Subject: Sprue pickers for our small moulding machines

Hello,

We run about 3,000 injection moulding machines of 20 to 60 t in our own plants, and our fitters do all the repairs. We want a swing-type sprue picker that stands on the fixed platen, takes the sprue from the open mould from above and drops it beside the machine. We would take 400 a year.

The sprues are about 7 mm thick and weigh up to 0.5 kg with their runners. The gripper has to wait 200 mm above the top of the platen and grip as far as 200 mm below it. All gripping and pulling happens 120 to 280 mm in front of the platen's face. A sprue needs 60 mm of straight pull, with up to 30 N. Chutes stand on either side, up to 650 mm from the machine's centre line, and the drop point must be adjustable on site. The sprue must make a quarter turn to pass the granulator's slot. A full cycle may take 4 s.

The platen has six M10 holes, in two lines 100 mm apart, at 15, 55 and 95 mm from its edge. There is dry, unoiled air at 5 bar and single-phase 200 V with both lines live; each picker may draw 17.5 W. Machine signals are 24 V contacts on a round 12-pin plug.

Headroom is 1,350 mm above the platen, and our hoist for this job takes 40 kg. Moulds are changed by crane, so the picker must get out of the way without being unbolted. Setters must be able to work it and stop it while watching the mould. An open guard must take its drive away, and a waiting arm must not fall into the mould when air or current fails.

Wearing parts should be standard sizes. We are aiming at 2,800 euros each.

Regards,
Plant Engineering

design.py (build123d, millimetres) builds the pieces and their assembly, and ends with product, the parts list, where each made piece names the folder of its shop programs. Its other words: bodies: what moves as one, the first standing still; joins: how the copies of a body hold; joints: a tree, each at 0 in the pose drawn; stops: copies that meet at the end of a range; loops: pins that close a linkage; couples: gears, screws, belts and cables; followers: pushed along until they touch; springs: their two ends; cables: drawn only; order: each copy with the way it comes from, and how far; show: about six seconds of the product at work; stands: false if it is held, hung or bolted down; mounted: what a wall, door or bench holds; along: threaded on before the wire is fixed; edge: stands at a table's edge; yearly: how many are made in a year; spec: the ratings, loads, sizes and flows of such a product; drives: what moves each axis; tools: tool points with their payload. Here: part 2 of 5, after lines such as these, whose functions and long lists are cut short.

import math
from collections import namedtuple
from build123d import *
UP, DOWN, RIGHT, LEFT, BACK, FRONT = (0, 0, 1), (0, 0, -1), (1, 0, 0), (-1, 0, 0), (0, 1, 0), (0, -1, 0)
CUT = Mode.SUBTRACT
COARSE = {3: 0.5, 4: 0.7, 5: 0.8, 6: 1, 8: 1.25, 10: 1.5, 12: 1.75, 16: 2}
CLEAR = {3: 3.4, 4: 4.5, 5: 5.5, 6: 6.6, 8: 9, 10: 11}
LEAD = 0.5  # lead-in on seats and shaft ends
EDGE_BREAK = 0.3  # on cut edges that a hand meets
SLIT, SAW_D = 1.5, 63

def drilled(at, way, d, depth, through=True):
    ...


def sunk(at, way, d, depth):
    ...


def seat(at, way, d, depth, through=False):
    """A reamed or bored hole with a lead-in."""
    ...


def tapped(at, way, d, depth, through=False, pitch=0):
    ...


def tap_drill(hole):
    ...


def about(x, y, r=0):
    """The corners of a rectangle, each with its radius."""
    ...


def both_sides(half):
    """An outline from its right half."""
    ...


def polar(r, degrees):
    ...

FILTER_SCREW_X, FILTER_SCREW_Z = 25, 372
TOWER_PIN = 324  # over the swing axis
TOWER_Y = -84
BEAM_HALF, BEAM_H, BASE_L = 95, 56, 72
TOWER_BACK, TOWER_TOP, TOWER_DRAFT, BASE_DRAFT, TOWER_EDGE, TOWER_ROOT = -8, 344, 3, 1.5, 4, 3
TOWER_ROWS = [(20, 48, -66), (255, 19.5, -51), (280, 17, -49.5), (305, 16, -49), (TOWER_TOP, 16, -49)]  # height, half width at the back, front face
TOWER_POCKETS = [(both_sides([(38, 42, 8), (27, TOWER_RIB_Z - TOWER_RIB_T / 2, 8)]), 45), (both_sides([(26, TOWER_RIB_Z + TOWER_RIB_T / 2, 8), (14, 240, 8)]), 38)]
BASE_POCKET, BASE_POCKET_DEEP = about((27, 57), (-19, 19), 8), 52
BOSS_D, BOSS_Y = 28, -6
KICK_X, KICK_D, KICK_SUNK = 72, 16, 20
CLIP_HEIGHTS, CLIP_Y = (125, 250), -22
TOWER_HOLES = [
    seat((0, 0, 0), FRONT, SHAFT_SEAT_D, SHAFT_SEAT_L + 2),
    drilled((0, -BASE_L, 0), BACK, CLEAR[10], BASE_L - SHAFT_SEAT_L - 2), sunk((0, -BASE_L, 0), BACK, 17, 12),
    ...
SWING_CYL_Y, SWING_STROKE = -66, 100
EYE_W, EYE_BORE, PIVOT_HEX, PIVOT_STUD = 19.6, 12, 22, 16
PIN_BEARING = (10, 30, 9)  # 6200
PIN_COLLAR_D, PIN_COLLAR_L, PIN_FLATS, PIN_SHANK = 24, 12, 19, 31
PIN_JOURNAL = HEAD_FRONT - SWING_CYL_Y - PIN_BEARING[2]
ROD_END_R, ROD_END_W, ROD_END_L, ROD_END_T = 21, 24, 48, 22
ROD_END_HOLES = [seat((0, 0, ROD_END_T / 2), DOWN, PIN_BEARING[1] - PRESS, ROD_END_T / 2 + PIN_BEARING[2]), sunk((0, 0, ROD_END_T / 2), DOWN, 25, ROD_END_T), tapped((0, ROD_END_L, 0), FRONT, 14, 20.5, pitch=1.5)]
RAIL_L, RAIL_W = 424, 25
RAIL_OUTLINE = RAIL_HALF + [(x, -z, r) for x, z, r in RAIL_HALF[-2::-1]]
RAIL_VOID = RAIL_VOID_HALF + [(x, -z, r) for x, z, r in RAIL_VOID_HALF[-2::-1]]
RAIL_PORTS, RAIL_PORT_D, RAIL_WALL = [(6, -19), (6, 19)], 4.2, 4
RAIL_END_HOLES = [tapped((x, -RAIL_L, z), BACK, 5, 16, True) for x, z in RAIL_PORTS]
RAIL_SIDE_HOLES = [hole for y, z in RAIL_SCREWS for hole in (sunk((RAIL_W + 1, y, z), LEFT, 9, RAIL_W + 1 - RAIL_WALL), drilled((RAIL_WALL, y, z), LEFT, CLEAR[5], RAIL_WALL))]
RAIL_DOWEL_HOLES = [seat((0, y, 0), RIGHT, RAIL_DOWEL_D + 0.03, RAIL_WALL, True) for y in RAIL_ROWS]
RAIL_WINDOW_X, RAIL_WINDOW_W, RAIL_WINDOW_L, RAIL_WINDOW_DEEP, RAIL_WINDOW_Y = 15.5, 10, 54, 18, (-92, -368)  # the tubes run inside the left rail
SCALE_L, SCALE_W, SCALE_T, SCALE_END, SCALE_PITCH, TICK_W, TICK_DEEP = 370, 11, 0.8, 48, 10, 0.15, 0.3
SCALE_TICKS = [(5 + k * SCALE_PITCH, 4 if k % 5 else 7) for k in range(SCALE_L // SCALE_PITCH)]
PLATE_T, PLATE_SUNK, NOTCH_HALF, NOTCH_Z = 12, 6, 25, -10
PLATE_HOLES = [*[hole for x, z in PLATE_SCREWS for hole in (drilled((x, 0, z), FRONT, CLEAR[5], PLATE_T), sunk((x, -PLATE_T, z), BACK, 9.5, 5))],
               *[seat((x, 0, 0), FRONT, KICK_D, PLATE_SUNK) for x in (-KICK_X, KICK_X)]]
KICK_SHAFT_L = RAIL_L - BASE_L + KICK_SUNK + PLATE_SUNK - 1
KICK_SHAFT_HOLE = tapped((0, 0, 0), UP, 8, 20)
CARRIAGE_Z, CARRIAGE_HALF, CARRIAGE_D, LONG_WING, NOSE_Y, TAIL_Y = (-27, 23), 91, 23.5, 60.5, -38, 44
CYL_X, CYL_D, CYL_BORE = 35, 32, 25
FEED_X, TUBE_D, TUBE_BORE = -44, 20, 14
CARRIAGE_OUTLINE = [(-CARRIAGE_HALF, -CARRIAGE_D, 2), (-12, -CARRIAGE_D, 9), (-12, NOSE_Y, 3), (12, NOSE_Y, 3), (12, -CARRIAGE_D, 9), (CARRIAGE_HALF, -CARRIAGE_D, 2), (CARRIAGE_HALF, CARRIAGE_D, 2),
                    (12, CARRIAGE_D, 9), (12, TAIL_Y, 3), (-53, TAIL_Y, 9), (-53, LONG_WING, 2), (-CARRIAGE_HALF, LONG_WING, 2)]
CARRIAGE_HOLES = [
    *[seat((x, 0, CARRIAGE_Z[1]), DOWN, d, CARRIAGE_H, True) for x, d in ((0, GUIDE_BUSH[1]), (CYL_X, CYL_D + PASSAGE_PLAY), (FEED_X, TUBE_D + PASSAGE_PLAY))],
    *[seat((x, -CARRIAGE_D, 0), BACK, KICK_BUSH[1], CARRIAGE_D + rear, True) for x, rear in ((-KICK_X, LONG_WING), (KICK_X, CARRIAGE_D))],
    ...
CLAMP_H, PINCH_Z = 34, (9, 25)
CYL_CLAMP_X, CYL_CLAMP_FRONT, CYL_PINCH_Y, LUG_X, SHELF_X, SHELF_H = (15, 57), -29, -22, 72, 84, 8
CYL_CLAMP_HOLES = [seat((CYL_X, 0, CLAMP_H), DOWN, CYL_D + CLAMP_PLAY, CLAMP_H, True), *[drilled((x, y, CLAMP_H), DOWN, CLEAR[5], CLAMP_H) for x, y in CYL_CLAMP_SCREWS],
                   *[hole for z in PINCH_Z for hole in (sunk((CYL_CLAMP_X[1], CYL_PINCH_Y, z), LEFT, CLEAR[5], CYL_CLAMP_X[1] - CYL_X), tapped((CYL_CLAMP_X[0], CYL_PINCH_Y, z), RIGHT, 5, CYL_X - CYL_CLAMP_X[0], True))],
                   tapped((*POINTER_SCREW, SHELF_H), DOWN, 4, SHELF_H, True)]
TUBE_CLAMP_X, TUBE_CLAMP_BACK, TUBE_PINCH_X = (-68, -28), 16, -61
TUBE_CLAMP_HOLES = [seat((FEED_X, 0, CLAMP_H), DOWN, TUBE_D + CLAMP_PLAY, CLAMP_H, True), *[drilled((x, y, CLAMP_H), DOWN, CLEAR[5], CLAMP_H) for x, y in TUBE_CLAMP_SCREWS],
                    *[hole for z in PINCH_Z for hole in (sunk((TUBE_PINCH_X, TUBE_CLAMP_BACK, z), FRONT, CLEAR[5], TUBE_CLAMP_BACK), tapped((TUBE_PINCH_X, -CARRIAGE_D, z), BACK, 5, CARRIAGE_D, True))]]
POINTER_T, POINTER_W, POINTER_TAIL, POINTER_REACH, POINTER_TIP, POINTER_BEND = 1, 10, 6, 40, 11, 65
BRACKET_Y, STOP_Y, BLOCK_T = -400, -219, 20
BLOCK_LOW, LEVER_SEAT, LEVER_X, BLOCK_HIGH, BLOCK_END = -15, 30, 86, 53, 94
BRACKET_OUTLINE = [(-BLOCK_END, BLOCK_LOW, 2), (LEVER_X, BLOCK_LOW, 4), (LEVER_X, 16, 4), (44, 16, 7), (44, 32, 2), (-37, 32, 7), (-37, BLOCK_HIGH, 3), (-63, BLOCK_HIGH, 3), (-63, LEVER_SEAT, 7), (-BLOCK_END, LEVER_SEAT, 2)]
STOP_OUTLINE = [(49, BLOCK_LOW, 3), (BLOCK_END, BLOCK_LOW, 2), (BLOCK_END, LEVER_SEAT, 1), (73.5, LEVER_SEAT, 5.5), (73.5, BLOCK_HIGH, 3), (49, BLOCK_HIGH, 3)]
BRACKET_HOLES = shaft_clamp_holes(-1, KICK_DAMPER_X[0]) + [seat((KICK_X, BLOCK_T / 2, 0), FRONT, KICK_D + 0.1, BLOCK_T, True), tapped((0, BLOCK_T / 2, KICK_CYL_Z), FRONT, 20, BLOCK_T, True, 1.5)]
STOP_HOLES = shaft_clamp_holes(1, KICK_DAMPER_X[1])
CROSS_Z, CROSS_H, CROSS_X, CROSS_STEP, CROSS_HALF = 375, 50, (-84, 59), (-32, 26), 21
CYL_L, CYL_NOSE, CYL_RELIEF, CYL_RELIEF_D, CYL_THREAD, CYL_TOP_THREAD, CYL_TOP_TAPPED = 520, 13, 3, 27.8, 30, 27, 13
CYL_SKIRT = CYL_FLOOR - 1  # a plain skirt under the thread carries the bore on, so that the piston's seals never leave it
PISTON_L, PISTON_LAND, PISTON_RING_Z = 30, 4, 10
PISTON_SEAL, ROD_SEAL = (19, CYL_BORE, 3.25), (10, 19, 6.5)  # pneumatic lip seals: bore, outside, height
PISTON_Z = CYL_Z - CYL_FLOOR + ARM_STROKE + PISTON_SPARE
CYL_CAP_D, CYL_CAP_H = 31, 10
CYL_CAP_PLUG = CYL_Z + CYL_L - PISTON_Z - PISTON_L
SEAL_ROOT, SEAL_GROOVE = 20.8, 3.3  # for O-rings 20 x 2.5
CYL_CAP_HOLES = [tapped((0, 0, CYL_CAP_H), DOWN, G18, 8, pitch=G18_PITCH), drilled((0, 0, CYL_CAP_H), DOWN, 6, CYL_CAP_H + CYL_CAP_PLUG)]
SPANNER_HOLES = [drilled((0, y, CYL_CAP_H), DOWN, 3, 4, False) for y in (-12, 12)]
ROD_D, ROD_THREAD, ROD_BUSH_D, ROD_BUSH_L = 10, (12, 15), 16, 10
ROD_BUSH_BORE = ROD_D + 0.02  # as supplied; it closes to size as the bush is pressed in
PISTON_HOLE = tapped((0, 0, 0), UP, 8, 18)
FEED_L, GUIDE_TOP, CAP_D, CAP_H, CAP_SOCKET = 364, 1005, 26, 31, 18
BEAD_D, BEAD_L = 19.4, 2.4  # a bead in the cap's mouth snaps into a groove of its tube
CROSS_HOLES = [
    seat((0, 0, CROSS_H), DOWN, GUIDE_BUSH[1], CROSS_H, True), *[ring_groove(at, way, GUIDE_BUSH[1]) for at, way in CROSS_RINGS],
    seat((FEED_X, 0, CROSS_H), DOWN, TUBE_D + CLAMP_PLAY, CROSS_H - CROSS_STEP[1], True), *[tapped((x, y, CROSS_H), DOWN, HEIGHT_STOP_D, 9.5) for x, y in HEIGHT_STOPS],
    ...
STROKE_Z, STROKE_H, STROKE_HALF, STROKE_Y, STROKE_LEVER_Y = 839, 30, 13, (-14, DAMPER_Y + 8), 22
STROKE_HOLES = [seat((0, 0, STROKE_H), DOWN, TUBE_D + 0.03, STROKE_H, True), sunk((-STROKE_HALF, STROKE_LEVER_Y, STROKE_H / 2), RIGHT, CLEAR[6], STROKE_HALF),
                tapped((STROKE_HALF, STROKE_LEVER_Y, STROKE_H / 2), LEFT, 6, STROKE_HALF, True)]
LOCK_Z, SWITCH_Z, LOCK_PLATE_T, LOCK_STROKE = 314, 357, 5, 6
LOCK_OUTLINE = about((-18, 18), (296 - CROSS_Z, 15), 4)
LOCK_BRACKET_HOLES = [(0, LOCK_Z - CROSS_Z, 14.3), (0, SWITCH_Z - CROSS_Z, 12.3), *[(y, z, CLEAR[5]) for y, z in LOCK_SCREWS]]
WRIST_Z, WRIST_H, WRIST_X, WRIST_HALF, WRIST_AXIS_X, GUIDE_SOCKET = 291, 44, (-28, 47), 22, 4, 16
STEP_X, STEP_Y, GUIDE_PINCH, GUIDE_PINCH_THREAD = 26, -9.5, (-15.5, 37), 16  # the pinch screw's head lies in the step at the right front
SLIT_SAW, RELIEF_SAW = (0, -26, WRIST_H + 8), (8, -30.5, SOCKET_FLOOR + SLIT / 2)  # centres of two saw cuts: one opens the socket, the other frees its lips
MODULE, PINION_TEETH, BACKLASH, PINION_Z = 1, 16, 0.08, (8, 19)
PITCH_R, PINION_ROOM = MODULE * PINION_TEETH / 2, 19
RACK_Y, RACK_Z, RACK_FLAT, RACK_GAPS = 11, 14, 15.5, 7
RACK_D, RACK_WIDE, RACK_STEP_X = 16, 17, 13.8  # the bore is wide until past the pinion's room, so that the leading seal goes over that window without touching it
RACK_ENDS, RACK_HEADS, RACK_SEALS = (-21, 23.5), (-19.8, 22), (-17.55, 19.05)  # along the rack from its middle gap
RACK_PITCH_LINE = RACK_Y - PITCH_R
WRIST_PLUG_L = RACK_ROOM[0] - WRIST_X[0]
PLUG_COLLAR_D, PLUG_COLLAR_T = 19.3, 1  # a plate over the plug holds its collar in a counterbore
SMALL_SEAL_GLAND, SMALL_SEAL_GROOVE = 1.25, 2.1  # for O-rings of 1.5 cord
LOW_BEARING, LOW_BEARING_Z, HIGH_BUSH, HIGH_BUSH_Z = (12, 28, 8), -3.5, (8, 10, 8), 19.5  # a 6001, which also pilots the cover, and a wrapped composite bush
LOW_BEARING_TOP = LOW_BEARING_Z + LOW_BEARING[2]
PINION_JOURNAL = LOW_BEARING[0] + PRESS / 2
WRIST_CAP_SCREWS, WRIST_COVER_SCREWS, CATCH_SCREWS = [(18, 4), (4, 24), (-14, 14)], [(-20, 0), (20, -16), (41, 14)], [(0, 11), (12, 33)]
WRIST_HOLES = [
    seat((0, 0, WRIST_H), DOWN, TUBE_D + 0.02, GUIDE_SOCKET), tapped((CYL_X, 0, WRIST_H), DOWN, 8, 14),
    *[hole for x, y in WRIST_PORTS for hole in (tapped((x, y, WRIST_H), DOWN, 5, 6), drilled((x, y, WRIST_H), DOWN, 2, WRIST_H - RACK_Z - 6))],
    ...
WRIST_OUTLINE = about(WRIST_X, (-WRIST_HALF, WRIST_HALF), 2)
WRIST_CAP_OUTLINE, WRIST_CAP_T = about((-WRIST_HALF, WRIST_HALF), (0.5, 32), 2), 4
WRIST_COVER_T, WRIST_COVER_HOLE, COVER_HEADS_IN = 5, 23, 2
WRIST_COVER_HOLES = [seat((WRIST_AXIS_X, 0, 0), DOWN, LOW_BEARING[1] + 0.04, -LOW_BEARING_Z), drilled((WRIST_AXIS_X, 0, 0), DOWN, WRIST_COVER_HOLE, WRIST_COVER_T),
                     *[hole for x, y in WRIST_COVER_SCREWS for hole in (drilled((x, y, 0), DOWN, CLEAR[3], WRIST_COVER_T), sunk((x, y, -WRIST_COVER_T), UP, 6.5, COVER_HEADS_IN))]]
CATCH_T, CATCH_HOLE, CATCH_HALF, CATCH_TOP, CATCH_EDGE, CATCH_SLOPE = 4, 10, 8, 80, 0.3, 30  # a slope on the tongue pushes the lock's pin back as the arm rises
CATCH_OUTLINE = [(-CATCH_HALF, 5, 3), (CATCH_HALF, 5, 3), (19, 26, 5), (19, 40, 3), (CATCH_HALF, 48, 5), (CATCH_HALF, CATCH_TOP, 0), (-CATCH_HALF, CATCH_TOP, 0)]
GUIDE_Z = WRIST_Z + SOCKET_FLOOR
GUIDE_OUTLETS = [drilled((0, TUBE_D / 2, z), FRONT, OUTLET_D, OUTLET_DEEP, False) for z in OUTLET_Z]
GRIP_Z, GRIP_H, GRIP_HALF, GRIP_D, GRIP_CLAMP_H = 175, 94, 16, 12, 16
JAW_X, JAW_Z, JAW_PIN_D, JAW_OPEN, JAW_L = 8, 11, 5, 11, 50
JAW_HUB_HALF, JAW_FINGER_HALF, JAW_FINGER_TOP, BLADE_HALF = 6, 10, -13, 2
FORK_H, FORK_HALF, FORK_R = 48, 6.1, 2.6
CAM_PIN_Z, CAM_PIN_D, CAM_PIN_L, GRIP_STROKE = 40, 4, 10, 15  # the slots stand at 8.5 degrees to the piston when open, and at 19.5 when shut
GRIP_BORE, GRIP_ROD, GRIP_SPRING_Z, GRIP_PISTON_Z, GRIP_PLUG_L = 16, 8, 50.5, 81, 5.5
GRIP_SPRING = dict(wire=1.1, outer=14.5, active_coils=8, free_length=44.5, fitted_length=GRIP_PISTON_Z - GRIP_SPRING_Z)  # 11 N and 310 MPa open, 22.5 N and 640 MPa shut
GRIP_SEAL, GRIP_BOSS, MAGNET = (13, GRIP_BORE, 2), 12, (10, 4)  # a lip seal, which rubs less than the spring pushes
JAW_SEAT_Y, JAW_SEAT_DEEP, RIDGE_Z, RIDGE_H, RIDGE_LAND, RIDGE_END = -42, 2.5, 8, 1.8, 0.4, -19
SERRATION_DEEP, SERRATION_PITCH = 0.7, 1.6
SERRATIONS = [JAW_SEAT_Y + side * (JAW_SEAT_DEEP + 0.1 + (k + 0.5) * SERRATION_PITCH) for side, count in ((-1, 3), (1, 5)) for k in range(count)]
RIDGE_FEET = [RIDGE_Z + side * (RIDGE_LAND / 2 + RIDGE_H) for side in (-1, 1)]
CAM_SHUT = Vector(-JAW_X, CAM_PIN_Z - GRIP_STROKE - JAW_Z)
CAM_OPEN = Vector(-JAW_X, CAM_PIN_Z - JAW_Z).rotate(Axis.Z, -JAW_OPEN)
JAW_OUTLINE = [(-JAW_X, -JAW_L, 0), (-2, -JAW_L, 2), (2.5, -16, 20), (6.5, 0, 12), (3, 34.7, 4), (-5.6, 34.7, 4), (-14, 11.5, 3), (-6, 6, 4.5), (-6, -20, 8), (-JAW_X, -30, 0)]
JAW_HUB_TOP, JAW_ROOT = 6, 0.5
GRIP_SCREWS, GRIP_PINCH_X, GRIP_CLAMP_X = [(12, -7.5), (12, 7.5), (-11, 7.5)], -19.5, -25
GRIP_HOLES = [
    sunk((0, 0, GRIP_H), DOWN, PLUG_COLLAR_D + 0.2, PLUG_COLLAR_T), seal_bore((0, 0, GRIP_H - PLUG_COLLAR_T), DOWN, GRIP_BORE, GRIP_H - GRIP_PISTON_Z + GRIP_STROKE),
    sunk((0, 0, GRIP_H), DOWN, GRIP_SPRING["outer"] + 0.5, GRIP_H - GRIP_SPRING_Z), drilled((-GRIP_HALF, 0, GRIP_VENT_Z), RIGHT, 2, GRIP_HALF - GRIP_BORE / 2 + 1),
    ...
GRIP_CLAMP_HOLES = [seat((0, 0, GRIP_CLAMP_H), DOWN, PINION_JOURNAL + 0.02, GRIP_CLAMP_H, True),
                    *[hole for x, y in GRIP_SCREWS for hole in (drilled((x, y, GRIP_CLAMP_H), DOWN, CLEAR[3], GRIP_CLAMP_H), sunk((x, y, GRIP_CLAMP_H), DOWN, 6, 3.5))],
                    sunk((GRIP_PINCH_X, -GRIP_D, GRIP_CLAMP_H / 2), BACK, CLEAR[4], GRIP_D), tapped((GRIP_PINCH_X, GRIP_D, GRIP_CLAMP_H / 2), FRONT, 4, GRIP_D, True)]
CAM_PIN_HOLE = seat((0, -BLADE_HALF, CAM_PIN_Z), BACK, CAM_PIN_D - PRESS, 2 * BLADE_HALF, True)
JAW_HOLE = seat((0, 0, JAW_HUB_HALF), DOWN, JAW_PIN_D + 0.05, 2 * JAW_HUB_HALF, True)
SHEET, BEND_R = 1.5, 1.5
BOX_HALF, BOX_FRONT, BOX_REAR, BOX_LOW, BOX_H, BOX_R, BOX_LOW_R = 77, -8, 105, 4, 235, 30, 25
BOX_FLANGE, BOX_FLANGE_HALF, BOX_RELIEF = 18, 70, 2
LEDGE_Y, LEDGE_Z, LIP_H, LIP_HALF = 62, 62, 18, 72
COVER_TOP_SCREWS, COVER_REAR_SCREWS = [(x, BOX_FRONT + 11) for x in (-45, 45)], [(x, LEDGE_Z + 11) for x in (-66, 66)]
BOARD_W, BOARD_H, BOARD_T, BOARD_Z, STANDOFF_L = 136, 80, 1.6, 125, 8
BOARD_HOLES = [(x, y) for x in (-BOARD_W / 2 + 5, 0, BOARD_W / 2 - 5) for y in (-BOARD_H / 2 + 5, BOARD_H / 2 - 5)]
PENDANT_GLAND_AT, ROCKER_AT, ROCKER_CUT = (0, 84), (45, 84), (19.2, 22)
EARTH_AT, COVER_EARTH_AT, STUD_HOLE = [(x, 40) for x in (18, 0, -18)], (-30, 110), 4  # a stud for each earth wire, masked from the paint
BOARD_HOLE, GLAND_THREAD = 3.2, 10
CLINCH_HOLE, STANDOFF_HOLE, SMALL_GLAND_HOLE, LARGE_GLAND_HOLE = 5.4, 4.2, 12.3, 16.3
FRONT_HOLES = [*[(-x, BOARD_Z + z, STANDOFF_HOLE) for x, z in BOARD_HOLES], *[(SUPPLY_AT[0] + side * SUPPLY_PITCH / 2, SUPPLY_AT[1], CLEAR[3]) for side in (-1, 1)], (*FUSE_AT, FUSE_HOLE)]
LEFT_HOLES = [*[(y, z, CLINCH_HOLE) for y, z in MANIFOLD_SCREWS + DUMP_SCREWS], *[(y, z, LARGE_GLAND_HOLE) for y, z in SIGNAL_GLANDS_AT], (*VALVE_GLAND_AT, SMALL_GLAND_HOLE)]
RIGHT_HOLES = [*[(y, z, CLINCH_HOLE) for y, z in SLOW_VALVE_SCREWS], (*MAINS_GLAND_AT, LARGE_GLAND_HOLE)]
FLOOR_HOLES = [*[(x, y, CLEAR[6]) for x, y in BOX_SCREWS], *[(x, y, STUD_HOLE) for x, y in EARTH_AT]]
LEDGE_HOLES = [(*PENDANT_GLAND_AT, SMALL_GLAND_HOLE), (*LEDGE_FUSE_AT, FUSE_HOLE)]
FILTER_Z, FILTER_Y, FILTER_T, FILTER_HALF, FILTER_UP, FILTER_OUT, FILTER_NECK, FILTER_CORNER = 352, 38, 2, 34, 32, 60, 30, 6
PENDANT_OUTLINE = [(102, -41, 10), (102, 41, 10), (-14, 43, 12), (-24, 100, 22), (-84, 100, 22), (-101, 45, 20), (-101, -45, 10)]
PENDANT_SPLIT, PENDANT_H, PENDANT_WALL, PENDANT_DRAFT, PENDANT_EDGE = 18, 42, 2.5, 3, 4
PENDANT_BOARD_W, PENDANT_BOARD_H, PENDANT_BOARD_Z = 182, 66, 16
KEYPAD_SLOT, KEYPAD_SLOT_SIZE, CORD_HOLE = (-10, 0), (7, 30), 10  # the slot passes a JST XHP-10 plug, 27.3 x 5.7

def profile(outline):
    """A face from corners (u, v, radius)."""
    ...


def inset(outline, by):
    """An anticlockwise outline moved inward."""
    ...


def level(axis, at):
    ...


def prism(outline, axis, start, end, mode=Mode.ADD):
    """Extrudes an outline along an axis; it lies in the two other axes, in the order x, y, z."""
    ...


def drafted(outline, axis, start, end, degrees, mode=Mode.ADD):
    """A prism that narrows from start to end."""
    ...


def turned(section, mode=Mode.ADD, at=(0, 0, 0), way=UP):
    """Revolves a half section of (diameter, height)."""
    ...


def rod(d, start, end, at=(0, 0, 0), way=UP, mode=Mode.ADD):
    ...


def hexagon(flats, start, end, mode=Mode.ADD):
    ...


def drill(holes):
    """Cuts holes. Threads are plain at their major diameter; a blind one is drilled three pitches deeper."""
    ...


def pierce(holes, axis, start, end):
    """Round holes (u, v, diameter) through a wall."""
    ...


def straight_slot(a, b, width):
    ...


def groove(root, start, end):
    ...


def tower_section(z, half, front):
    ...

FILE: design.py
def tower_core(outline, mouth, floor, print_length=0):
    with BuildPart(mode=Mode.PRIVATE) as core:
        drafted(outline, "y", mouth, floor, TOWER_DRAFT)
        fillet(core.edges().filter_by_position(Axis.Y, floor - 0.01, floor + 0.01), 3)
        if print_length:
            drafted(outline, "y", mouth, mouth + print_length, TOWER_DRAFT)
    return core.part


def tower_casting(stock=0):
    """The tower's outside as it leaves the sand, parted at its flat back."""
    end = BEAM_HALF + stock + 2
    base = about((-end, end), (-BEAM_H / 2, BEAM_H / 2), 3)
    with BuildPart(mode=Mode.PRIVATE) as casting:
        loft([tower_section(*row) for row in TOWER_ROWS], ruled=True)
        drafted(base, "y", TOWER_BACK, -BASE_L - stock, BASE_DRAFT)
        root = casting.edges().filter_by_position(Axis.Z, BEAM_H / 2 - 3, BEAM_H / 2).filter_by_position(Axis.Y, -BASE_L, TOWER_BACK - 1)
        fillet(root.filter_by_position(Axis.X, -TOWER_ROWS[0][1], TOWER_ROWS[0][1]), TOWER_ROOT)
        drafted(base, "y", TOWER_BACK, stock, BASE_DRAFT)
        turned([(0, TOWER_BACK), (BOSS_D, TOWER_BACK), (BOSS_D - 1, BOSS_Y + stock), (0, BOSS_Y + stock)], at=(0, 0, TOWER_PIN), way=BACK)
    return casting.part


def clip_place(z):
    """A point on the tower's left flank, and the flank's normal."""
    (z0, half0, _), (z1, half1, _) = TOWER_ROWS[:2]
    slope, lean = (half0 - half1) / (z1 - z0), math.tan(math.radians(TOWER_DRAFT))
    return Vector(-half0 + slope * (z - z0) + lean * (TOWER_BACK - CLIP_Y), CLIP_Y, z), Vector(-1, -lean, slope).normalized()


TOWER_STOCK = 2.5
TOWER_CORES = [*[(outline, TOWER_BACK, TOWER_BACK - deep) for outline, deep in TOWER_POCKETS],
               *[(outline, TOWER_STOCK, -BASE_POCKET_DEEP) for outline in (BASE_POCKET, [(-x, z, r) for x, z, r in BASE_POCKET[::-1]])]]
CLIP_HOLES = [tapped(tuple(at), tuple(-out), 4, 9) for at, out in map(clip_place, CLIP_HEIGHTS)]


def make_tower():
    cores = [tower_core(*size) for size in TOWER_CORES]
    with BuildPart() as tower:
        add(tower_casting(TOWER_STOCK))
        add(cores, mode=CUT)
        prism(about((-BEAM_HALF, BEAM_HALF), (-BASE_L, 0)), "z", -BEAM_H, TOWER_TOP, Mode.INTERSECT)  # rail faces, front and back
        prism(about((-BEAM_HALF, BEAM_HALF), (BOSS_Y, 0)), "z", BEAM_H, TOWER_TOP, CUT)  # boss
        drill(TOWER_HOLES + CLIP_HOLES)
    return tower.part


PIN_CLIP_Z = PIN_JOURNAL + 2 * PIN_BEARING[2]
PIN_END = PIN_CLIP_Z + 3.5
PIN_OUTSIDE = [(9.6, -PIN_SHANK), (12, -PIN_SHANK + 1.2), (12, 0), (PIN_COLLAR_D, 0), (PIN_COLLAR_D, PIN_COLLAR_L - LEAD), (PIN_COLLAR_D - 1, PIN_COLLAR_L), (14, PIN_COLLAR_L), (14, PIN_JOURNAL),
               (PIN_BEARING[0], PIN_JOURNAL), (PIN_BEARING[0], PIN_END - LEAD), (PIN_BEARING[0] - 1, PIN_END)]
PIN_GROOVE = (8, PIN_CLIP_Z, PIN_CLIP_Z + 1.05)  # for an E-clip DIN 6799 8
PIN_THREAD = (12, COARSE[12], -PIN_SHANK, -9)
PIN_FLAT_FROM = 4


def make_adjusting_pin():
    with BuildPart() as pin:
        turned([(0, -PIN_SHANK), *PIN_OUTSIDE, (0, PIN_END)])
        groove(*PIN_GROOVE)
        for side in (-1, 1):
            prism(about((side * PIN_FLATS / 2, side * PIN_COLLAR_D), (-PIN_COLLAR_D, PIN_COLLAR_D)), "z", PIN_FLAT_FROM, PIN_COLLAR_L, CUT)
    return pin.part


PIVOT_COLLAR = SWING_CYL_Y - TOWER_Y - BOSS_Y - EYE_W / 2 - 0.2
PIVOT_CLIP_Z = PIVOT_COLLAR + EYE_W + 0.4
PIVOT_END = PIVOT_CLIP_Z + 3.5
PIVOT_SHANK = [(8, -PIVOT_STUD), (10, -PIVOT_STUD + 1), (10, 0)]
PIVOT_JOURNAL = [(EYE_BORE - 0.03, PIVOT_COLLAR), (EYE_BORE - 0.03, PIVOT_END - LEAD), (EYE_BORE - 1.03, PIVOT_END)]
PIVOT_GROOVES = [(7.7, -3, 0), (8, PIVOT_CLIP_Z, PIVOT_CLIP_Z + 1.05)]  # thread relief, and for an E-clip DIN 6799 8
PIVOT_THREAD = (10, COARSE[10], -PIVOT_STUD, -3)


def make_cylinder_pivot():
    with BuildPart() as pivot:
        turned([(0, -PIVOT_STUD), *PIVOT_SHANK, (0, 0)])
        turned([(0, PIVOT_COLLAR), *PIVOT_JOURNAL, (0, PIVOT_END)])
        for size in PIVOT_GROOVES:
            groove(*size)
        hexagon(PIVOT_HEX, 0, PIVOT_COLLAR)
    return pivot.part


def make_rod_end():
    with BuildPart() as end:
        with BuildSketch(Plane.XY.offset(-ROD_END_T / 2)) as outline:
            Circle(ROD_END_R)
            Rectangle(ROD_END_W, ROD_END_L, align=(Align.CENTER, Align.MIN))
            fillet([v for v in outline.vertices() if 1 < v.Y < ROD_END_R], 8)
        extrude(amount=ROD_END_T)
        drill(ROD_END_HOLES)
    return end.part


# ======== Beam
RAIL_WINDOWS = [straight_slot((RAIL_WINDOW_X, y - (RAIL_WINDOW_L - RAIL_WINDOW_W) / 2), (RAIL_WINDOW_X, y + (RAIL_WINDOW_L - RAIL_WINDOW_W) / 2), RAIL_WINDOW_W) for y in RAIL_WINDOW_Y]


def make_rail(windows=()):
    with BuildPart() as rail:
        prism(RAIL_OUTLINE, "y", -RAIL_L, 0)
        prism(RAIL_VOID, "y", -RAIL_L, 0, CUT)
        front, *_, rear = rail.faces().sort_by(Axis.Y)
        chamfer(front.outer_wire().edges() + rear.edges(), EDGE_BREAK)
        pierce([(x, z, RAIL_PORT_D) for x, z in RAIL_PORTS], "y", -RAIL_L, 0)
        for outline in windows:
            prism(outline, "z", -BEAM_H / 2, RAIL_WINDOW_DEEP - BEAM_H / 2, CUT)
        drill(RAIL_END_HOLES + RAIL_SIDE_HOLES + RAIL_DOWEL_HOLES)
    return rail.part


def make_duct_rail():
    """The left rail: the tubes enter and leave it by two windows."""
    return make_rail(RAIL_WINDOWS)


SCALE_OUTLINE = about((0, SCALE_L), (0, SCALE_W), 1)


def make_scale():
    with BuildPart() as strip:
        prism(SCALE_OUTLINE, "z", 0, SCALE_T)
        chamfer(strip.faces().sort_by(Axis.Z)[-1].edges(), EDGE_BREAK)
        with BuildSketch(Plane.XY.offset(SCALE_T)):
            for x, length in SCALE_TICKS:
                with Locations((x, SCALE_W - 1 - length / 2)):
                    Rectangle(TICK_W, length)
        extrude(amount=-TICK_DEEP, mode=CUT)
    return strip.part


def make_end_plate():
    flank = [(BEAM_HALF + x, z, r) for x, z, r in RAIL_OUTLINE[-2:0:-1]]
    with BuildPart() as plate:
        prism(both_sides([*flank, (NOTCH_HALF, BEAM_H / 2, 3), (NOTCH_HALF, NOTCH_Z, 14)]), "y", -PLATE_T, 0)
        drill(PLATE_HOLES)
    return plate.part


def shaft_outside(d, length):
    return [(d - 2 * LEAD, 0), (d, LEAD), (d, length - LEAD), (d - 2 * LEAD, length)]


def make_kick_shaft():
    with BuildPart() as shaft:
        turned([(0, 0), *shaft_outside(KICK_D, KICK_SHAFT_L), (0, KICK_SHAFT_L)])
        drill([KICK_SHAFT_HOLE])
    return shaft.part


def make_carriage():
    with BuildPart() as carriage:
        prism(CARRIAGE_OUTLINE, "z", *CARRIAGE_Z)
        drill(CARRIAGE_HOLES)
    return carriage.part


def make_cylinder_clamp():
    left, right = CYL_CLAMP_X
    with BuildPart() as clamp:
        prism([(left, CYL_CLAMP_FRONT, 2), (right, CYL_CLAMP_FRONT, 2), (right, 8, 6.5), (LUG_X, 8, 2), (LUG_X, CARRIAGE_D, 2), (left, CARRIAGE_D, 2)], "z", 0, CLAMP_H)
        prism([(left + 10, -14), (SHELF_X, -14, 3), (SHELF_X, CARRIAGE_D, 3), (left + 10, CARRIAGE_D)], "z", 0, SHELF_H)
        fillet([e for e in clamp.edges().filter_by(Axis.Z) if (e.center() - Vector(right, -14, SHELF_H / 2)).length < 0.1], 6.5)
        prism(about((CYL_X - SLIT / 2, CYL_X + SLIT / 2), (CYL_CLAMP_FRONT, 0)), "z", 0, CLAMP_H, CUT)
        drill(CYL_CLAMP_HOLES)
    return clamp.part


def make_tube_clamp():
    left, right = TUBE_CLAMP_X
    with BuildPart() as clamp:
        prism([(left, -CARRIAGE_D, 2), (right, -CARRIAGE_D, 2), (right, TUBE_CLAMP_BACK, TUBE_CLAMP_BACK), (left, TUBE_CLAMP_BACK, 2)], "z", 0, CLAMP_H)
        prism(about((left, FEED_X), (-SLIT / 2, SLIT / 2)), "z", 0, CLAMP_H, CUT)
        drill(TUBE_CLAMP_HOLES)
    return clamp.part


POINTER_POINT = [(POINTER_REACH + 4, -POINTER_W / 2), (POINTER_REACH + POINTER_TIP, -0.6)]


def make_pointer():
    w, hinge = POINTER_W / 2, Axis((POINTER_REACH, 0, -1), BACK)
    with BuildPart() as pointer:
        prism([(-POINTER_TAIL, -w, 2), (POINTER_REACH, -w), (POINTER_REACH, w), (-POINTER_TAIL, w, 2)], "z", 0, POINTER_T)
        revolve(level("x", POINTER_REACH) * profile(about((-w, w), (0, POINTER_T))), hinge, POINTER_BEND)
        tip = profile([(POINTER_REACH, -w), *POINTER_POINT, *[(x, -y) for x, y in POINTER_POINT[::-1]], (POINTER_REACH, w)])
        add(Solid.extrude(tip, (0, 0, POINTER_T)).rotate(hinge, POINTER_BEND))
        pierce([(0, 0, CLEAR[4])], "z", 0, POINTER_T)
    return pointer.part


def make_kick_bracket():
    with BuildPart() as bracket:
        prism(BRACKET_OUTLINE, "y", -BLOCK_T / 2, BLOCK_T / 2)
        prism(about((-BLOCK_END, -KICK_X), (-SLIT / 2, SLIT / 2)), "y", -BLOCK_T / 2, BLOCK_T / 2, CUT)
        drill(BRACKET_HOLES)
    return bracket.part


def make_stop_block():
    with BuildPart() as block:
        prism(STOP_OUTLINE, "y", -BLOCK_T / 2, BLOCK_T / 2)
        prism(about((KICK_X, BLOCK_END), (-SLIT / 2, SLIT / 2)), "y", -BLOCK_T / 2, BLOCK_T / 2, CUT)
        drill(STOP_HOLES)
    return block.part


# ======== Main arm
CYL_OUTSIDE = [(CYL_RELIEF_D - 0.6, -CYL_SKIRT), (CYL_RELIEF_D, -CYL_SKIRT + 0.3), (CYL_RELIEF_D, -CYL_NOSE), (CYL_THREAD, -CYL_NOSE + 1.1), (CYL_THREAD, 0),
               (CYL_D, 0), (CYL_D, CYL_L - LEAD), (CYL_D - 2 * LEAD, CYL_L)]
CYL_LOW_THREAD = (CYL_THREAD, 1.5, -CYL_NOSE, -CYL_RELIEF)
CYL_TOP_HOLE = tapped((0, 0, CYL_L), DOWN, CYL_TOP_THREAD, CYL_TOP_TAPPED, pitch=1)
CYL_MOUTH_L, CYL_RAMP_L = CYL_TOP_TAPPED + 3, 2  # a ramp leads the seals from the thread into the bore


def make_cylinder_tube():
    with BuildPart() as tube:
        turned([(CYL_BORE, -CYL_SKIRT), *CYL_OUTSIDE, (CYL_BORE, CYL_L)])
        groove(CYL_RELIEF_D, -CYL_RELIEF, 0)
        drill([CYL_TOP_HOLE])
        turned([(0, 0), (tap_drill(CYL_TOP_HOLE), 0), (CYL_BORE, CYL_RAMP_L), (0, CYL_RAMP_L)], CUT, (0, 0, CYL_L - CYL_MOUTH_L), DOWN)
    return tube.part


CAP_THREAD_L, CAP_SEAL_Z = 11, -CYL_CAP_PLUG + 3
CYL_CAP_OUTSIDE = [(CYL_BORE - 1.2, -CYL_CAP_PLUG), (CYL_BORE - 0.1, -CYL_CAP_PLUG + 1), (CYL_BORE - 0.1, -CAP_THREAD_L), (CYL_TOP_THREAD, -CAP_THREAD_L + 1), (CYL_TOP_THREAD, 0), (CYL_CAP_D, 0), (CYL_CAP_D, CYL_CAP_H - 1), (CYL_CAP_D - 2, CYL_CAP_H)]
CYL_CAP_GROOVES = [(SEAL_ROOT, CAP_SEAL_Z, CAP_SEAL_Z + SEAL_GROOVE), (25.4, -2.5, 0)]
CYL_CAP_THREAD = (CYL_TOP_THREAD, 1, -CAP_THREAD_L, -2.5)


def make_cylinder_cap():
    with BuildPart() as cap:
        turned([(0, -CYL_CAP_PLUG), *CYL_CAP_OUTSIDE, (0, CYL_CAP_H)])
        for size in CYL_CAP_GROOVES:
            groove(*size)
        drill(CYL_CAP_HOLES + SPANNER_HOLES)
    return cap.part


PISTON_D = CYL_BORE - 0.3
PISTON_OUTSIDE = shaft_outside(PISTON_D, PISTON_L)
WEAR_RING_W, WEAR_RING_ROOT, WEAR_RING_T = 10, 21.9, 1.5
PISTON_GROOVE_W = PISTON_SEAL[2] + 0.5
PISTON_GROOVES = [(PISTON_SEAL[0], PISTON_L - PISTON_LAND - PISTON_GROOVE_W, PISTON_L - PISTON_LAND), (PISTON_SEAL[0], PISTON_LAND, PISTON_LAND + PISTON_GROOVE_W),
                  (WEAR_RING_ROOT, PISTON_RING_Z, PISTON_RING_Z + WEAR_RING_W)]


def make_piston():
    with BuildPart() as piston:
        turned([(0, 0), *PISTON_OUTSIDE, (0, PISTON_L)])
        for size in PISTON_GROOVES:
            groove(*size)
        drill([PISTON_HOLE])
    return piston.part


ROD_Z = WRIST_Z + WRIST_H
ROD_L = PISTON_Z - ROD_Z
ROD_OUTSIDE = [(6.4, -ROD_THREAD[0]), (8, -ROD_THREAD[0] + 0.8), (8, 7), (ROD_D - 1.04, 7), (ROD_D - 0.04, 8.5), (ROD_D - 0.04, ROD_L), (8, ROD_L), (8, ROD_L + ROD_THREAD[1] - 0.8), (6.4, ROD_L + ROD_THREAD[1])]
ROD_RELIEFS = [(6.3, 4.5, 7), (6.3, ROD_L, ROD_L + 2.5)]
ROD_THREADS = [(8, COARSE[8], -ROD_THREAD[0], 4.5), (8, COARSE[8], ROD_L + ROD_THREAD[1], ROD_L + 2.5)]


def make_piston_rod():
    with BuildPart() as piston_rod:
        turned([(0, -ROD_THREAD[0]), *ROD_OUTSIDE, (0, ROD_L + ROD_THREAD[1])])
        for size in ROD_RELIEFS:
            groove(*size)
    return piston_rod.part


ROD_BUSH_OUTSIDE = shaft_outside(ROD_BUSH_D + 0.04, ROD_BUSH_L)


def make_rod_bush():
    with BuildPart() as bush:
        turned([(0, 0), *ROD_BUSH_OUTSIDE, (0, ROD_BUSH_L)])
        drill([seat((0, 0, 0), UP, ROD_BUSH_BORE, ROD_BUSH_L, True)])
    return bush.part


GUIDE_L = GUIDE_TOP - GUIDE_Z


def bead_groove(length):
    end = length - CAP_SOCKET + BEAD_L + 0.2
    return BEAD_D - 0.1, end - 3, end


def make_guide_tube():
    with BuildPart() as tube:
        turned([(TUBE_BORE, 0), *shaft_outside(TUBE_D, GUIDE_L), (TUBE_BORE, GUIDE_L)])
        groove(*bead_groove(GUIDE_L))
        drill(GUIDE_OUTLETS)
    return tube.part


def make_feed_tube():
    with BuildPart() as tube:
        turned([(TUBE_BORE, 0), *shaft_outside(TUBE_D, FEED_L), (TUBE_BORE, FEED_L)])
        groove(*bead_groove(FEED_L))
    return tube.part


TUBE_CAP_OUTSIDE = shaft_outside(CAP_D, CAP_H)
TUBE_CAP_HOLES = [drilled((0, 0, 0), UP, TUBE_BORE, CAP_H), seat((0, 0, 0), UP, BEAD_D, CAP_SOCKET)]
TUBE_CAP_SOCKET = (TUBE_D + 0.02, BEAD_L, CAP_SOCKET)


def make_tube_cap():
    with BuildPart() as cap:
        turned([(0, 0), *TUBE_CAP_OUTSIDE, (0, CAP_H)])
        drill(TUBE_CAP_HOLES)
        rod(*TUBE_CAP_SOCKET, mode=CUT)
    return cap.part


def make_stroke_block():
    with BuildPart() as block:
        prism(about((-STROKE_HALF, STROKE_HALF), STROKE_Y, 3), "z", 0, STROKE_H)
        prism(about((-SLIT / 2, SLIT / 2), (0, STROKE_Y[1])), "z", 0, STROKE_H, CUT)
        drill(STROKE_HOLES)
    return block.part


def make_cross_block():
    (left, right), (step_x, step_z) = CROSS_X, CROSS_STEP
    with BuildPart() as block:
        prism(about(CROSS_X, (-CROSS_HALF, CROSS_HALF), 1), "z", 0, CROSS_H)
        prism(about((left, step_x), (0, step_z)), "y", -CROSS_HALF, CROSS_HALF, CUT)
        prism(about((left, FEED_X), (-SLIT / 2, SLIT / 2)), "z", 0, CROSS_H, CUT)
        drill(CROSS_HOLES)
    return block.part


def flat_plate(outline, thickness, holes):
    with BuildPart() as plate:
        prism(outline, "z", 0, thickness)
        pierce(holes, "z", 0, thickness)
    return plate.part


CATCH_LATE = 5  # the slot runs on upward, so that a late pin still catches a sinking arm
CATCH_SLOT = straight_slot((0, LOCK_Z - WRIST_Z), (0, LOCK_Z - WRIST_Z + CATCH_LATE), CATCH_HOLE)
CATCH_HOLES = [(y, z, CLEAR[4]) for y, z in CATCH_SCREWS]
WRIST_CAP_HOLES = [(y, z, CLEAR[3]) for y, z in WRIST_CAP_SCREWS]


def make_lock_bracket():
    return flat_plate(LOCK_OUTLINE, LOCK_PLATE_T, LOCK_BRACKET_HOLES)


def make_catch_plate():
    """The lock's pin enters its slot, and the arm-up switch sees its tongue."""
    run = (CATCH_T - CATCH_EDGE) / math.tan(math.radians(CATCH_SLOPE))
    with BuildPart() as plate:
        prism(CATCH_OUTLINE, "z", 0, CATCH_T)
        prism([(CATCH_TOP, CATCH_EDGE), (CATCH_TOP, CATCH_T), (CATCH_TOP - run, CATCH_T)], "x", -CATCH_HALF, CATCH_HALF, CUT)
        prism(CATCH_SLOT, "z", 0, CATCH_T, CUT)
        pierce(CATCH_HOLES, "z", 0, CATCH_T)
    return plate.part


def make_wrist_cap():
    return flat_plate(WRIST_CAP_OUTLINE, WRIST_CAP_T, WRIST_CAP_HOLES)


def make_wrist_cover():
    """It holds the low bearing up in the body."""
    with BuildPart() as cover:
        prism(WRIST_OUTLINE, "z", -WRIST_COVER_T, 0)
        drill(WRIST_COVER_HOLES)
    return cover.part


# ======== Wrist and gripper
def make_wrist_body():
    with BuildPart() as body:
        prism(WRIST_OUTLINE, "z", 0, WRIST_H)
        prism(about((STEP_X, WRIST_X[1]), (-WRIST_HALF, STEP_Y)), "z", 0, WRIST_H, CUT)
        drill(WRIST_HOLES)
        rod(SAW_D, -SLIT / 2, SLIT / 2, SLIT_SAW, RIGHT, CUT)
        rod(SAW_D, -SLIT / 2, SLIT / 2, RELIEF_SAW, UP, CUT)
    return body.part


def seal_groove(bore, middle):
    """For a small O-ring that seals in a bore."""
    return bore - 2 * SMALL_SEAL_GLAND, middle - SMALL_SEAL_GROOVE / 2, middle + SMALL_SEAL_GROOVE / 2

WRIST_PLUG_OUTSIDE = [(PLUG_COLLAR_D, 0), (PLUG_COLLAR_D, PLUG_COLLAR_T), (RACK_WIDE - 0.06, PLUG_COLLAR_T), (RACK_WIDE - 0.06, WRIST_PLUG_L)]
WRIST_PLUG_GROOVE = seal_groove(RACK_WIDE, (PLUG_COLLAR_T + WRIST_PLUG_L) / 2)


def make_wrist_plug():
    with BuildPart() as plug:
        turned([(0, 0), *WRIST_PLUG_OUTSIDE, (0, WRIST_PLUG_L)])
        groove(*WRIST_PLUG_GROOVE)
    return plug.part


RACK_NOSE = 8
RACK_OUTSIDE = [(RACK_NOSE, RACK_ENDS[0]), (RACK_NOSE, RACK_HEADS[0]), (RACK_WIDE - 0.66, RACK_HEADS[0]), (RACK_WIDE - 0.06, RACK_HEADS[0] + 0.3), (RACK_WIDE - 0.06, -RACK_FLAT),
                (RACK_D - 0.06, -RACK_FLAT), (RACK_D - 0.06, RACK_HEADS[1] - 0.3), (RACK_D - 0.66, RACK_HEADS[1]), (RACK_NOSE, RACK_HEADS[1]), (RACK_NOSE, RACK_ENDS[1])]
RACK_GROOVES = [seal_groove(RACK_WIDE, RACK_SEALS[0]), seal_groove(RACK_D, RACK_SEALS[1])]


def make_rack_piston():
    pitch, slope = math.pi * MODULE, math.tan(math.radians(20))
    with BuildPart() as rack:
        turned([(0, RACK_ENDS[0]), *RACK_OUTSIDE, (0, RACK_ENDS[1])])
        for size in RACK_GROOVES:
            groove(*size)
        prism(about((RACK_PITCH_LINE + MODULE, RACK_D), (-RACK_FLAT, RACK_FLAT)), "x", -RACK_D, RACK_D, CUT)
        for k in range(RACK_GAPS):
            z, half = (k - RACK_GAPS // 2) * pitch, pitch / 4 + BACKLASH / 2
            prism([(RACK_PITCH_LINE + h, z + side * (half + h * slope)) for h, side in ((-1.25 * MODULE, -1), (MODULE, -1), (MODULE, 1), (-1.25 * MODULE, 1))], "x", -RACK_D, RACK_D, CUT)
    return rack.part


PINION_LOW = GRIP_Z + GRIP_H + 0.5 - WRIST_Z
PINION_TOP, PINION_D, PINION_NECK, HIGH_JOURNAL = HIGH_BUSH_Z + HIGH_BUSH[2], 2 * (PITCH_R + MODULE), 13.2, HIGH_BUSH[0] - 0.03
PINION_OUTSIDE = [(LOW_BEARING[0] - 1, PINION_LOW), (PINION_JOURNAL, PINION_LOW + LEAD), (PINION_JOURNAL, LOW_BEARING_TOP), (PINION_NECK, LOW_BEARING_TOP), (PINION_NECK, PINION_Z[0]), (PINION_D, PINION_Z[0]), (PINION_D, PINION_Z[1]),
                  (HIGH_JOURNAL, PINION_Z[1]), (HIGH_JOURNAL, PINION_TOP - LEAD), (HIGH_JOURNAL - 2 * LEAD, PINION_TOP)]


def tooth_gap():
    """The face between two involute teeth, half a pitch on from +x."""
    base, root, tip = PITCH_R * math.cos(math.radians(20)), PITCH_R - 1.25 * MODULE, PITCH_R + MODULE + 0.3

    def flank(r):
        pressure = math.acos(min(1, base / r))
        return math.degrees((math.pi * MODULE / 4 - BACKLASH / 2) / PITCH_R + math.tan(math.radians(20)) - math.radians(20) - math.tan(pressure) + pressure)
    radii, step = [base + (tip - base) * k / 5 for k in range(6)], 360 / PINION_TEETH
    near, far = [polar(r, flank(r)) for r in radii], [polar(r, step - flank(r)) for r in radii]
    feet = polar(root, flank(base)), polar(root, step - flank(base))
    return Face(Wire([Edge.make_line(feet[0], near[0]), Edge.make_spline([Vector(p) for p in near]), Edge.make_line(near[-1], far[-1]), Edge.make_spline([Vector(p) for p in far[::-1]]), Edge.make_line(far[0], feet[1]), Edge.make_line(*feet[::-1])]))


def make_pinion_shaft():
    gap = Plane.XY.offset(PINION_Z[0]) * tooth_gap()
    with BuildPart() as shaft:
        turned([(0, PINION_LOW), *PINION_OUTSIDE, (0, PINION_TOP)])
        extrude([gap.rotate(Axis.Z, 360 * k / PINION_TEETH) for k in range(PINION_TEETH)], PINION_Z[1] - PINION_Z[0], dir=UP, mode=CUT)
    return shaft.part


def make_gripper_clamp():
    with BuildPart() as clamp:
        prism(about((GRIP_CLAMP_X, GRIP_HALF), (-GRIP_D, GRIP_D), 1.5), "z", 0, GRIP_CLAMP_H)
        prism(about((GRIP_CLAMP_X, 0), (-SLIT / 2, SLIT / 2)), "z", 0, GRIP_CLAMP_H, CUT)
        drill(GRIP_CLAMP_HOLES)
    return clamp.part


FORK = [(-FORK_HALF, -5), (FORK_HALF, -5), (FORK_HALF, FORK_H, FORK_R), (-FORK_HALF, FORK_H, FORK_R)]


def make_gripper_body():
    with BuildPart() as body:
        prism(about((-GRIP_HALF, GRIP_HALF), (-GRIP_D, GRIP_D)), "z", 0, GRIP_H)
        prism(FORK, "x", -GRIP_HALF, GRIP_HALF, CUT)
        drill(GRIP_HOLES)
    return body.part


GRIP_PLUG_OUTSIDE = [(GRIP_BORE - 0.66, 0), (GRIP_BORE - 0.06, 0.3), (GRIP_BORE - 0.06, GRIP_PLUG_L - PLUG_COLLAR_T), (PLUG_COLLAR_D, GRIP_PLUG_L - PLUG_COLLAR_T), (PLUG_COLLAR_D, GRIP_PLUG_L)]
GRIP_PLUG_GROOVE = seal_groove(GRIP_BORE, (GRIP_PLUG_L - PLUG_COLLAR_T) / 2)


def make_gripper_plug():
    with BuildPart() as plug:
        turned([(0, 0), *GRIP_PLUG_OUTSIDE, (0, GRIP_PLUG_L)])
        groove(*GRIP_PLUG_GROOVE)
    return plug.part


BLADE_Z, GRIP_PISTON_TOP, GRIP_PISTON_L, SPRING_SPIGOT = (CAM_PIN_Z - 4.5, 61.5), GRIP_H - GRIP_PLUG_L, 5, 2
GRIP_PISTON_OUTSIDE = [(GRIP_ROD - 1, BLADE_Z[0]), (GRIP_ROD - 0.05, BLADE_Z[0] + LEAD), (GRIP_ROD - 0.05, GRIP_PISTON_Z - SPRING_SPIGOT), (GRIP_BOSS, GRIP_PISTON_Z - SPRING_SPIGOT), (GRIP_BOSS, GRIP_PISTON_Z),
                       (GRIP_BORE - 0.7, GRIP_PISTON_Z), (GRIP_BORE - 0.1, GRIP_PISTON_Z + 0.3), (GRIP_BORE - 0.1, GRIP_PISTON_Z + GRIP_PISTON_L), (GRIP_BOSS, GRIP_PISTON_Z + GRIP_PISTON_L), (GRIP_BOSS, GRIP_PISTON_TOP)]
MAGNET_POCKET = sunk((0, 0, GRIP_PISTON_TOP), DOWN, MAGNET[0] + 0.1, MAGNET[1] + 0.2)
GRIP_PISTON_GROOVE = (GRIP_SEAL[0], *[GRIP_PISTON_Z + (GRIP_PISTON_L + side * (GRIP_SEAL[2] + 0.3)) / 2 for side in (-1, 1)])


def make_gripper_piston():
    with BuildPart() as piston:
        turned([(0, BLADE_Z[0]), *GRIP_PISTON_OUTSIDE, (0, GRIP_PISTON_TOP)])
        groove(*GRIP_PISTON_GROOVE)
        for side in (-1, 1):
            prism(about((-GRIP_ROD, GRIP_ROD), (side * BLADE_HALF, side * GRIP_ROD)), "z", *BLADE_Z, CUT)
        drill([CAM_PIN_HOLE, MAGNET_POCKET])
    return piston.part


def make_gripper_spring():
    with BuildPart() as spring:
        rod(GRIP_SPRING["outer"], 0, GRIP_SPRING["fitted_length"])
        rod(GRIP_SPRING["outer"] - 2 * GRIP_SPRING["wire"], 0, GRIP_SPRING["fitted_length"], mode=CUT)
    return spring.part


CAM_WAY = (CAM_OPEN - CAM_SHUT).normalized()
CAM_SLOT = straight_slot(CAM_SHUT - CAM_WAY * 0.3, CAM_OPEN + CAM_WAY * 0.3, CAM_PIN_D + 0.1)


def make_jaw():
    """About its pin, shut. The two tails pass either side of the piston's blade, whose cross pin runs in their slots."""
    with BuildPart() as jaw:
        prism(JAW_OUTLINE, "z", -JAW_FINGER_HALF, JAW_FINGER_HALF)
        for side in (-1, 1):
            prism(about((JAW_FINGER_TOP, JAW_L), (side * JAW_HUB_HALF, side * JAW_L), JAW_ROOT), "x", -JAW_L, JAW_L, CUT)
        prism(about((JAW_HUB_TOP, JAW_L), (-JAW_L, BLADE_HALF + 0.1), JAW_ROOT), "x", -JAW_L, JAW_L, CUT)
        prism(CAM_SLOT, "z", 0, JAW_HUB_HALF, CUT)
        inner, outer = RIDGE_FEET
        prism([(-JAW_X, -inner - RIDGE_H), (RIDGE_H - JAW_X, -inner), (RIDGE_H - JAW_X, inner), (-JAW_X, inner + RIDGE_H)], "y", -JAW_L, RIDGE_END, CUT)
        for side in (-1, 1):
            prism([(-JAW_X, side * (outer - RIDGE_H)), (RIDGE_H - JAW_X, side * outer), (-JAW_X, side * outer)], "y", -JAW_L, RIDGE_END, CUT)
        for y, deep in [(JAW_SEAT_Y, JAW_SEAT_DEEP), *[(y, SERRATION_DEEP) for y in SERRATIONS]]:
            prism([(-JAW_X, y - deep), (deep - JAW_X, y), (-JAW_X, y + deep)], "z", -JAW_FINGER_HALF, JAW_FINGER_HALF, CUT)
        drill([JAW_HOLE])
    return jaw.part


# ======== Sheet metal
def folded(path, thickness, radius):
    """The section of a sheet whose outer side follows a path; its thickness lies to the left."""
    outer, inner = [], []
    for k, p in enumerate(map(Vector, path)):
        a = (p - Vector(path[k - 1])).normalized() if k else (Vector(path[1]) - p).normalized()
        b = (Vector(path[k + 1]) - p).normalized() if k + 1 < len(path) else a
        q, turn = p + Vector(-a.Y - b.Y, a.X + b.X) * (thickness / (1 + a.dot(b))), a.cross(b).Z
        outer.append((p.X, p.Y, abs(turn) > 0.1 and radius + thickness * (turn > 0)))
        inner.append((q.X, q.Y, abs(turn) > 0.1 and radius + thickness * (turn < 0)))
    return outer + inner[::-1]


BOX_CORNER = BEND_R + SHEET
BOX_WALL_TOP = BOX_H - BOX_CORNER  # the flange's bend begins here


def make_box_shell():
    with BuildPart() as shell:
        prism(folded([(-BOX_HALF, BOX_REAR), (-BOX_HALF, BOX_FRONT), (BOX_HALF, BOX_FRONT), (BOX_HALF, BOX_REAR)], SHEET, BEND_R), "z", BOX_LOW, BOX_H)
        prism([(BOX_FRONT, BOX_LOW), (BOX_REAR, BOX_LOW, BOX_LOW_R), (BOX_REAR, BOX_H, BOX_R), (BOX_FRONT, BOX_H)], "x", -BOX_HALF, BOX_HALF, Mode.INTERSECT)
        chamfer(shell.edges().filter_by(Axis.Z).group_by(Axis.Y)[-1], EDGE_BREAK)  # it runs on round the rim, inside and outside
        prism(about((-BOX_HALF, BOX_HALF), (BOX_FRONT, BOX_FRONT + BOX_CORNER)), "z", BOX_WALL_TOP - BOX_RELIEF, BOX_H, CUT)  # bend relief
        prism(folded([(BOX_FRONT + BOX_FLANGE, BOX_H), (BOX_FRONT, BOX_H), (BOX_FRONT, BOX_WALL_TOP - BOX_RELIEF)], SHEET, BEND_R), "x", -BOX_FLANGE_HALF, BOX_FLANGE_HALF)
        pierce(FRONT_HOLES, "y", BOX_FRONT, BOX_FRONT + SHEET)
        pierce(LEFT_HOLES, "x", -BOX_HALF, -BOX_HALF + SHEET)
        pierce(RIGHT_HOLES, "x", BOX_HALF - SHEET, BOX_HALF)
        pierce([(x, y, CLINCH_HOLE) for x, y in COVER_TOP_SCREWS], "z", BOX_H - SHEET, BOX_H)
    return shell.part


FLOOR_HALF, FLOOR_FRONT, FLOOR_NARROW = BOX_HALF - SHEET, BOX_FRONT + SHEET, 6
FLOOR_PATH = [(FLOOR_FRONT, LIP_H), (FLOOR_FRONT, 0), (LEDGE_Y, 0), (LEDGE_Y, LEDGE_Z), (BOX_REAR, LEDGE_Z), (BOX_REAR, LEDGE_Z + LIP_H)]
ROCKER_OUTLINE = about((ROCKER_AT[0] - ROCKER_CUT[0] / 2, ROCKER_AT[0] + ROCKER_CUT[0] / 2), (ROCKER_AT[1] - ROCKER_CUT[1] / 2, ROCKER_AT[1] + ROCKER_CUT[1] / 2))


def make_box_floor():
    with BuildPart() as floor:
        prism(folded(FLOOR_PATH, SHEET, BEND_R), "x", -FLOOR_HALF, FLOOR_HALF)
        for side in (-1, 1):
            prism(about((side * LIP_HALF, side * BOX_HALF), (BOX_FRONT, FLOOR_FRONT + FLOOR_NARROW)), "z", 0, LIP_H, CUT)
        pierce(FLOOR_HOLES, "z", 0, SHEET)
        pierce(LEDGE_HOLES, "z", LEDGE_Z, LEDGE_Z + SHEET)
        prism(ROCKER_OUTLINE, "z", LEDGE_Z, LEDGE_Z + SHEET, CUT)
        pierce([(x, z, CLINCH_HOLE) for x, z in COVER_REAR_SCREWS], "y", BOX_REAR - SHEET, BOX_REAR)
    return floor.part


COVER_PATH = [(BOX_REAR + SHEET, LEDGE_Z), (BOX_REAR + SHEET, BOX_H + SHEET), (BOX_FRONT, BOX_H + SHEET)]
COVER_REAR_HOLES = [*[(x, z, CLEAR[4]) for x, z in COVER_REAR_SCREWS], (*COVER_EARTH_AT, STUD_HOLE)]


def make_box_cover():
    with BuildPart() as cover:
        prism(folded(COVER_PATH, SHEET, BOX_R), "x", -BOX_HALF, BOX_HALF)
        pierce([(x, y, CLEAR[4]) for x, y in COVER_TOP_SCREWS], "z", BOX_H, BOX_H + SHEET)
        pierce(COVER_REAR_HOLES, "y", BOX_REAR, BOX_REAR + SHEET)
    return cover.part


FILTER_HOLES = [(x, FILTER_SCREW_Z - FILTER_Z, CLEAR[4]) for x in (-FILTER_SCREW_X, FILTER_SCREW_X)]
FILTER_PATH = [(0, FILTER_UP), (0, 0), (FILTER_OUT, 0)]
FILTER_SHELF = [(FILTER_HALF, 0), (FILTER_HALF, 10), (20, FILTER_OUT, 14)]


def make_filter_bracket():
    with BuildPart() as bracket:
        prism(folded(FILTER_PATH, FILTER_T, FILTER_T), "x", -FILTER_HALF, FILTER_HALF)
        prism(both_sides(FILTER_SHELF), "z", 0, FILTER_UP, Mode.INTERSECT)
        prism([(-FILTER_HALF, 0), (FILTER_HALF, 0), (FILTER_HALF, FILTER_UP, FILTER_CORNER), (-FILTER_HALF, FILTER_UP, FILTER_CORNER)], "y", 0, FILTER_OUT, Mode.INTERSECT)
        pierce(FILTER_HOLES, "y", 0, FILTER_T)
        pierce([(0, FILTER_Y, FILTER_NECK + 0.5)], "z", 0, FILTER_T)
    return bracket.part


def make_control_board():
    return flat_plate(about((-BOARD_W / 2, BOARD_W / 2), (-BOARD_H / 2, BOARD_H / 2)), BOARD_T, [(x, y, BOARD_HOLE) for x, y in BOARD_HOLES])


# ======== Pendant
def pendant_form(far, wall=0):
    """A half's outside, or with wall the room in it: from the parting to its far face."""
    end = far + math.copysign(wall, PENDANT_SPLIT - far)
    with BuildPart(mode=Mode.PRIVATE) as form:
        drafted(inset(PENDANT_OUTLINE, wall), "z", PENDANT_SPLIT, end, PENDANT_DRAFT)
        fillet(form.edges().filter_by_position(Axis.Z, end - 0.01, end + 0.01), PENDANT_EDGE - wall)
    return form.part


def taper(d, start, end, at, mode=Mode.ADD):
    """A boss or core pin, of diameter d at its end, with one degree of draft."""
    turned([(0, start), (d + 0.035 * abs(end - start), start), (d, end), (0, end)], mode, (*at, 0))


def cord_hole(mode=CUT):
    rod(CORD_HOLE, 90, 110, (0, 0, PENDANT_SPLIT), RIGHT, mode)


def screw_pocket(at):
    taper(6.2, 0, PENDANT_BOARD_Z - PENDANT_WALL, at, CUT)
    taper(3.3, PENDANT_BOARD_Z - PENDANT_WALL, PENDANT_BOARD_Z, at, CUT)


def window(at, size):
    return about((at[0] - size[0] / 2, at[0] + size[0] / 2), (at[1] - size[1] / 2, at[1] + size[1] / 2), 1)
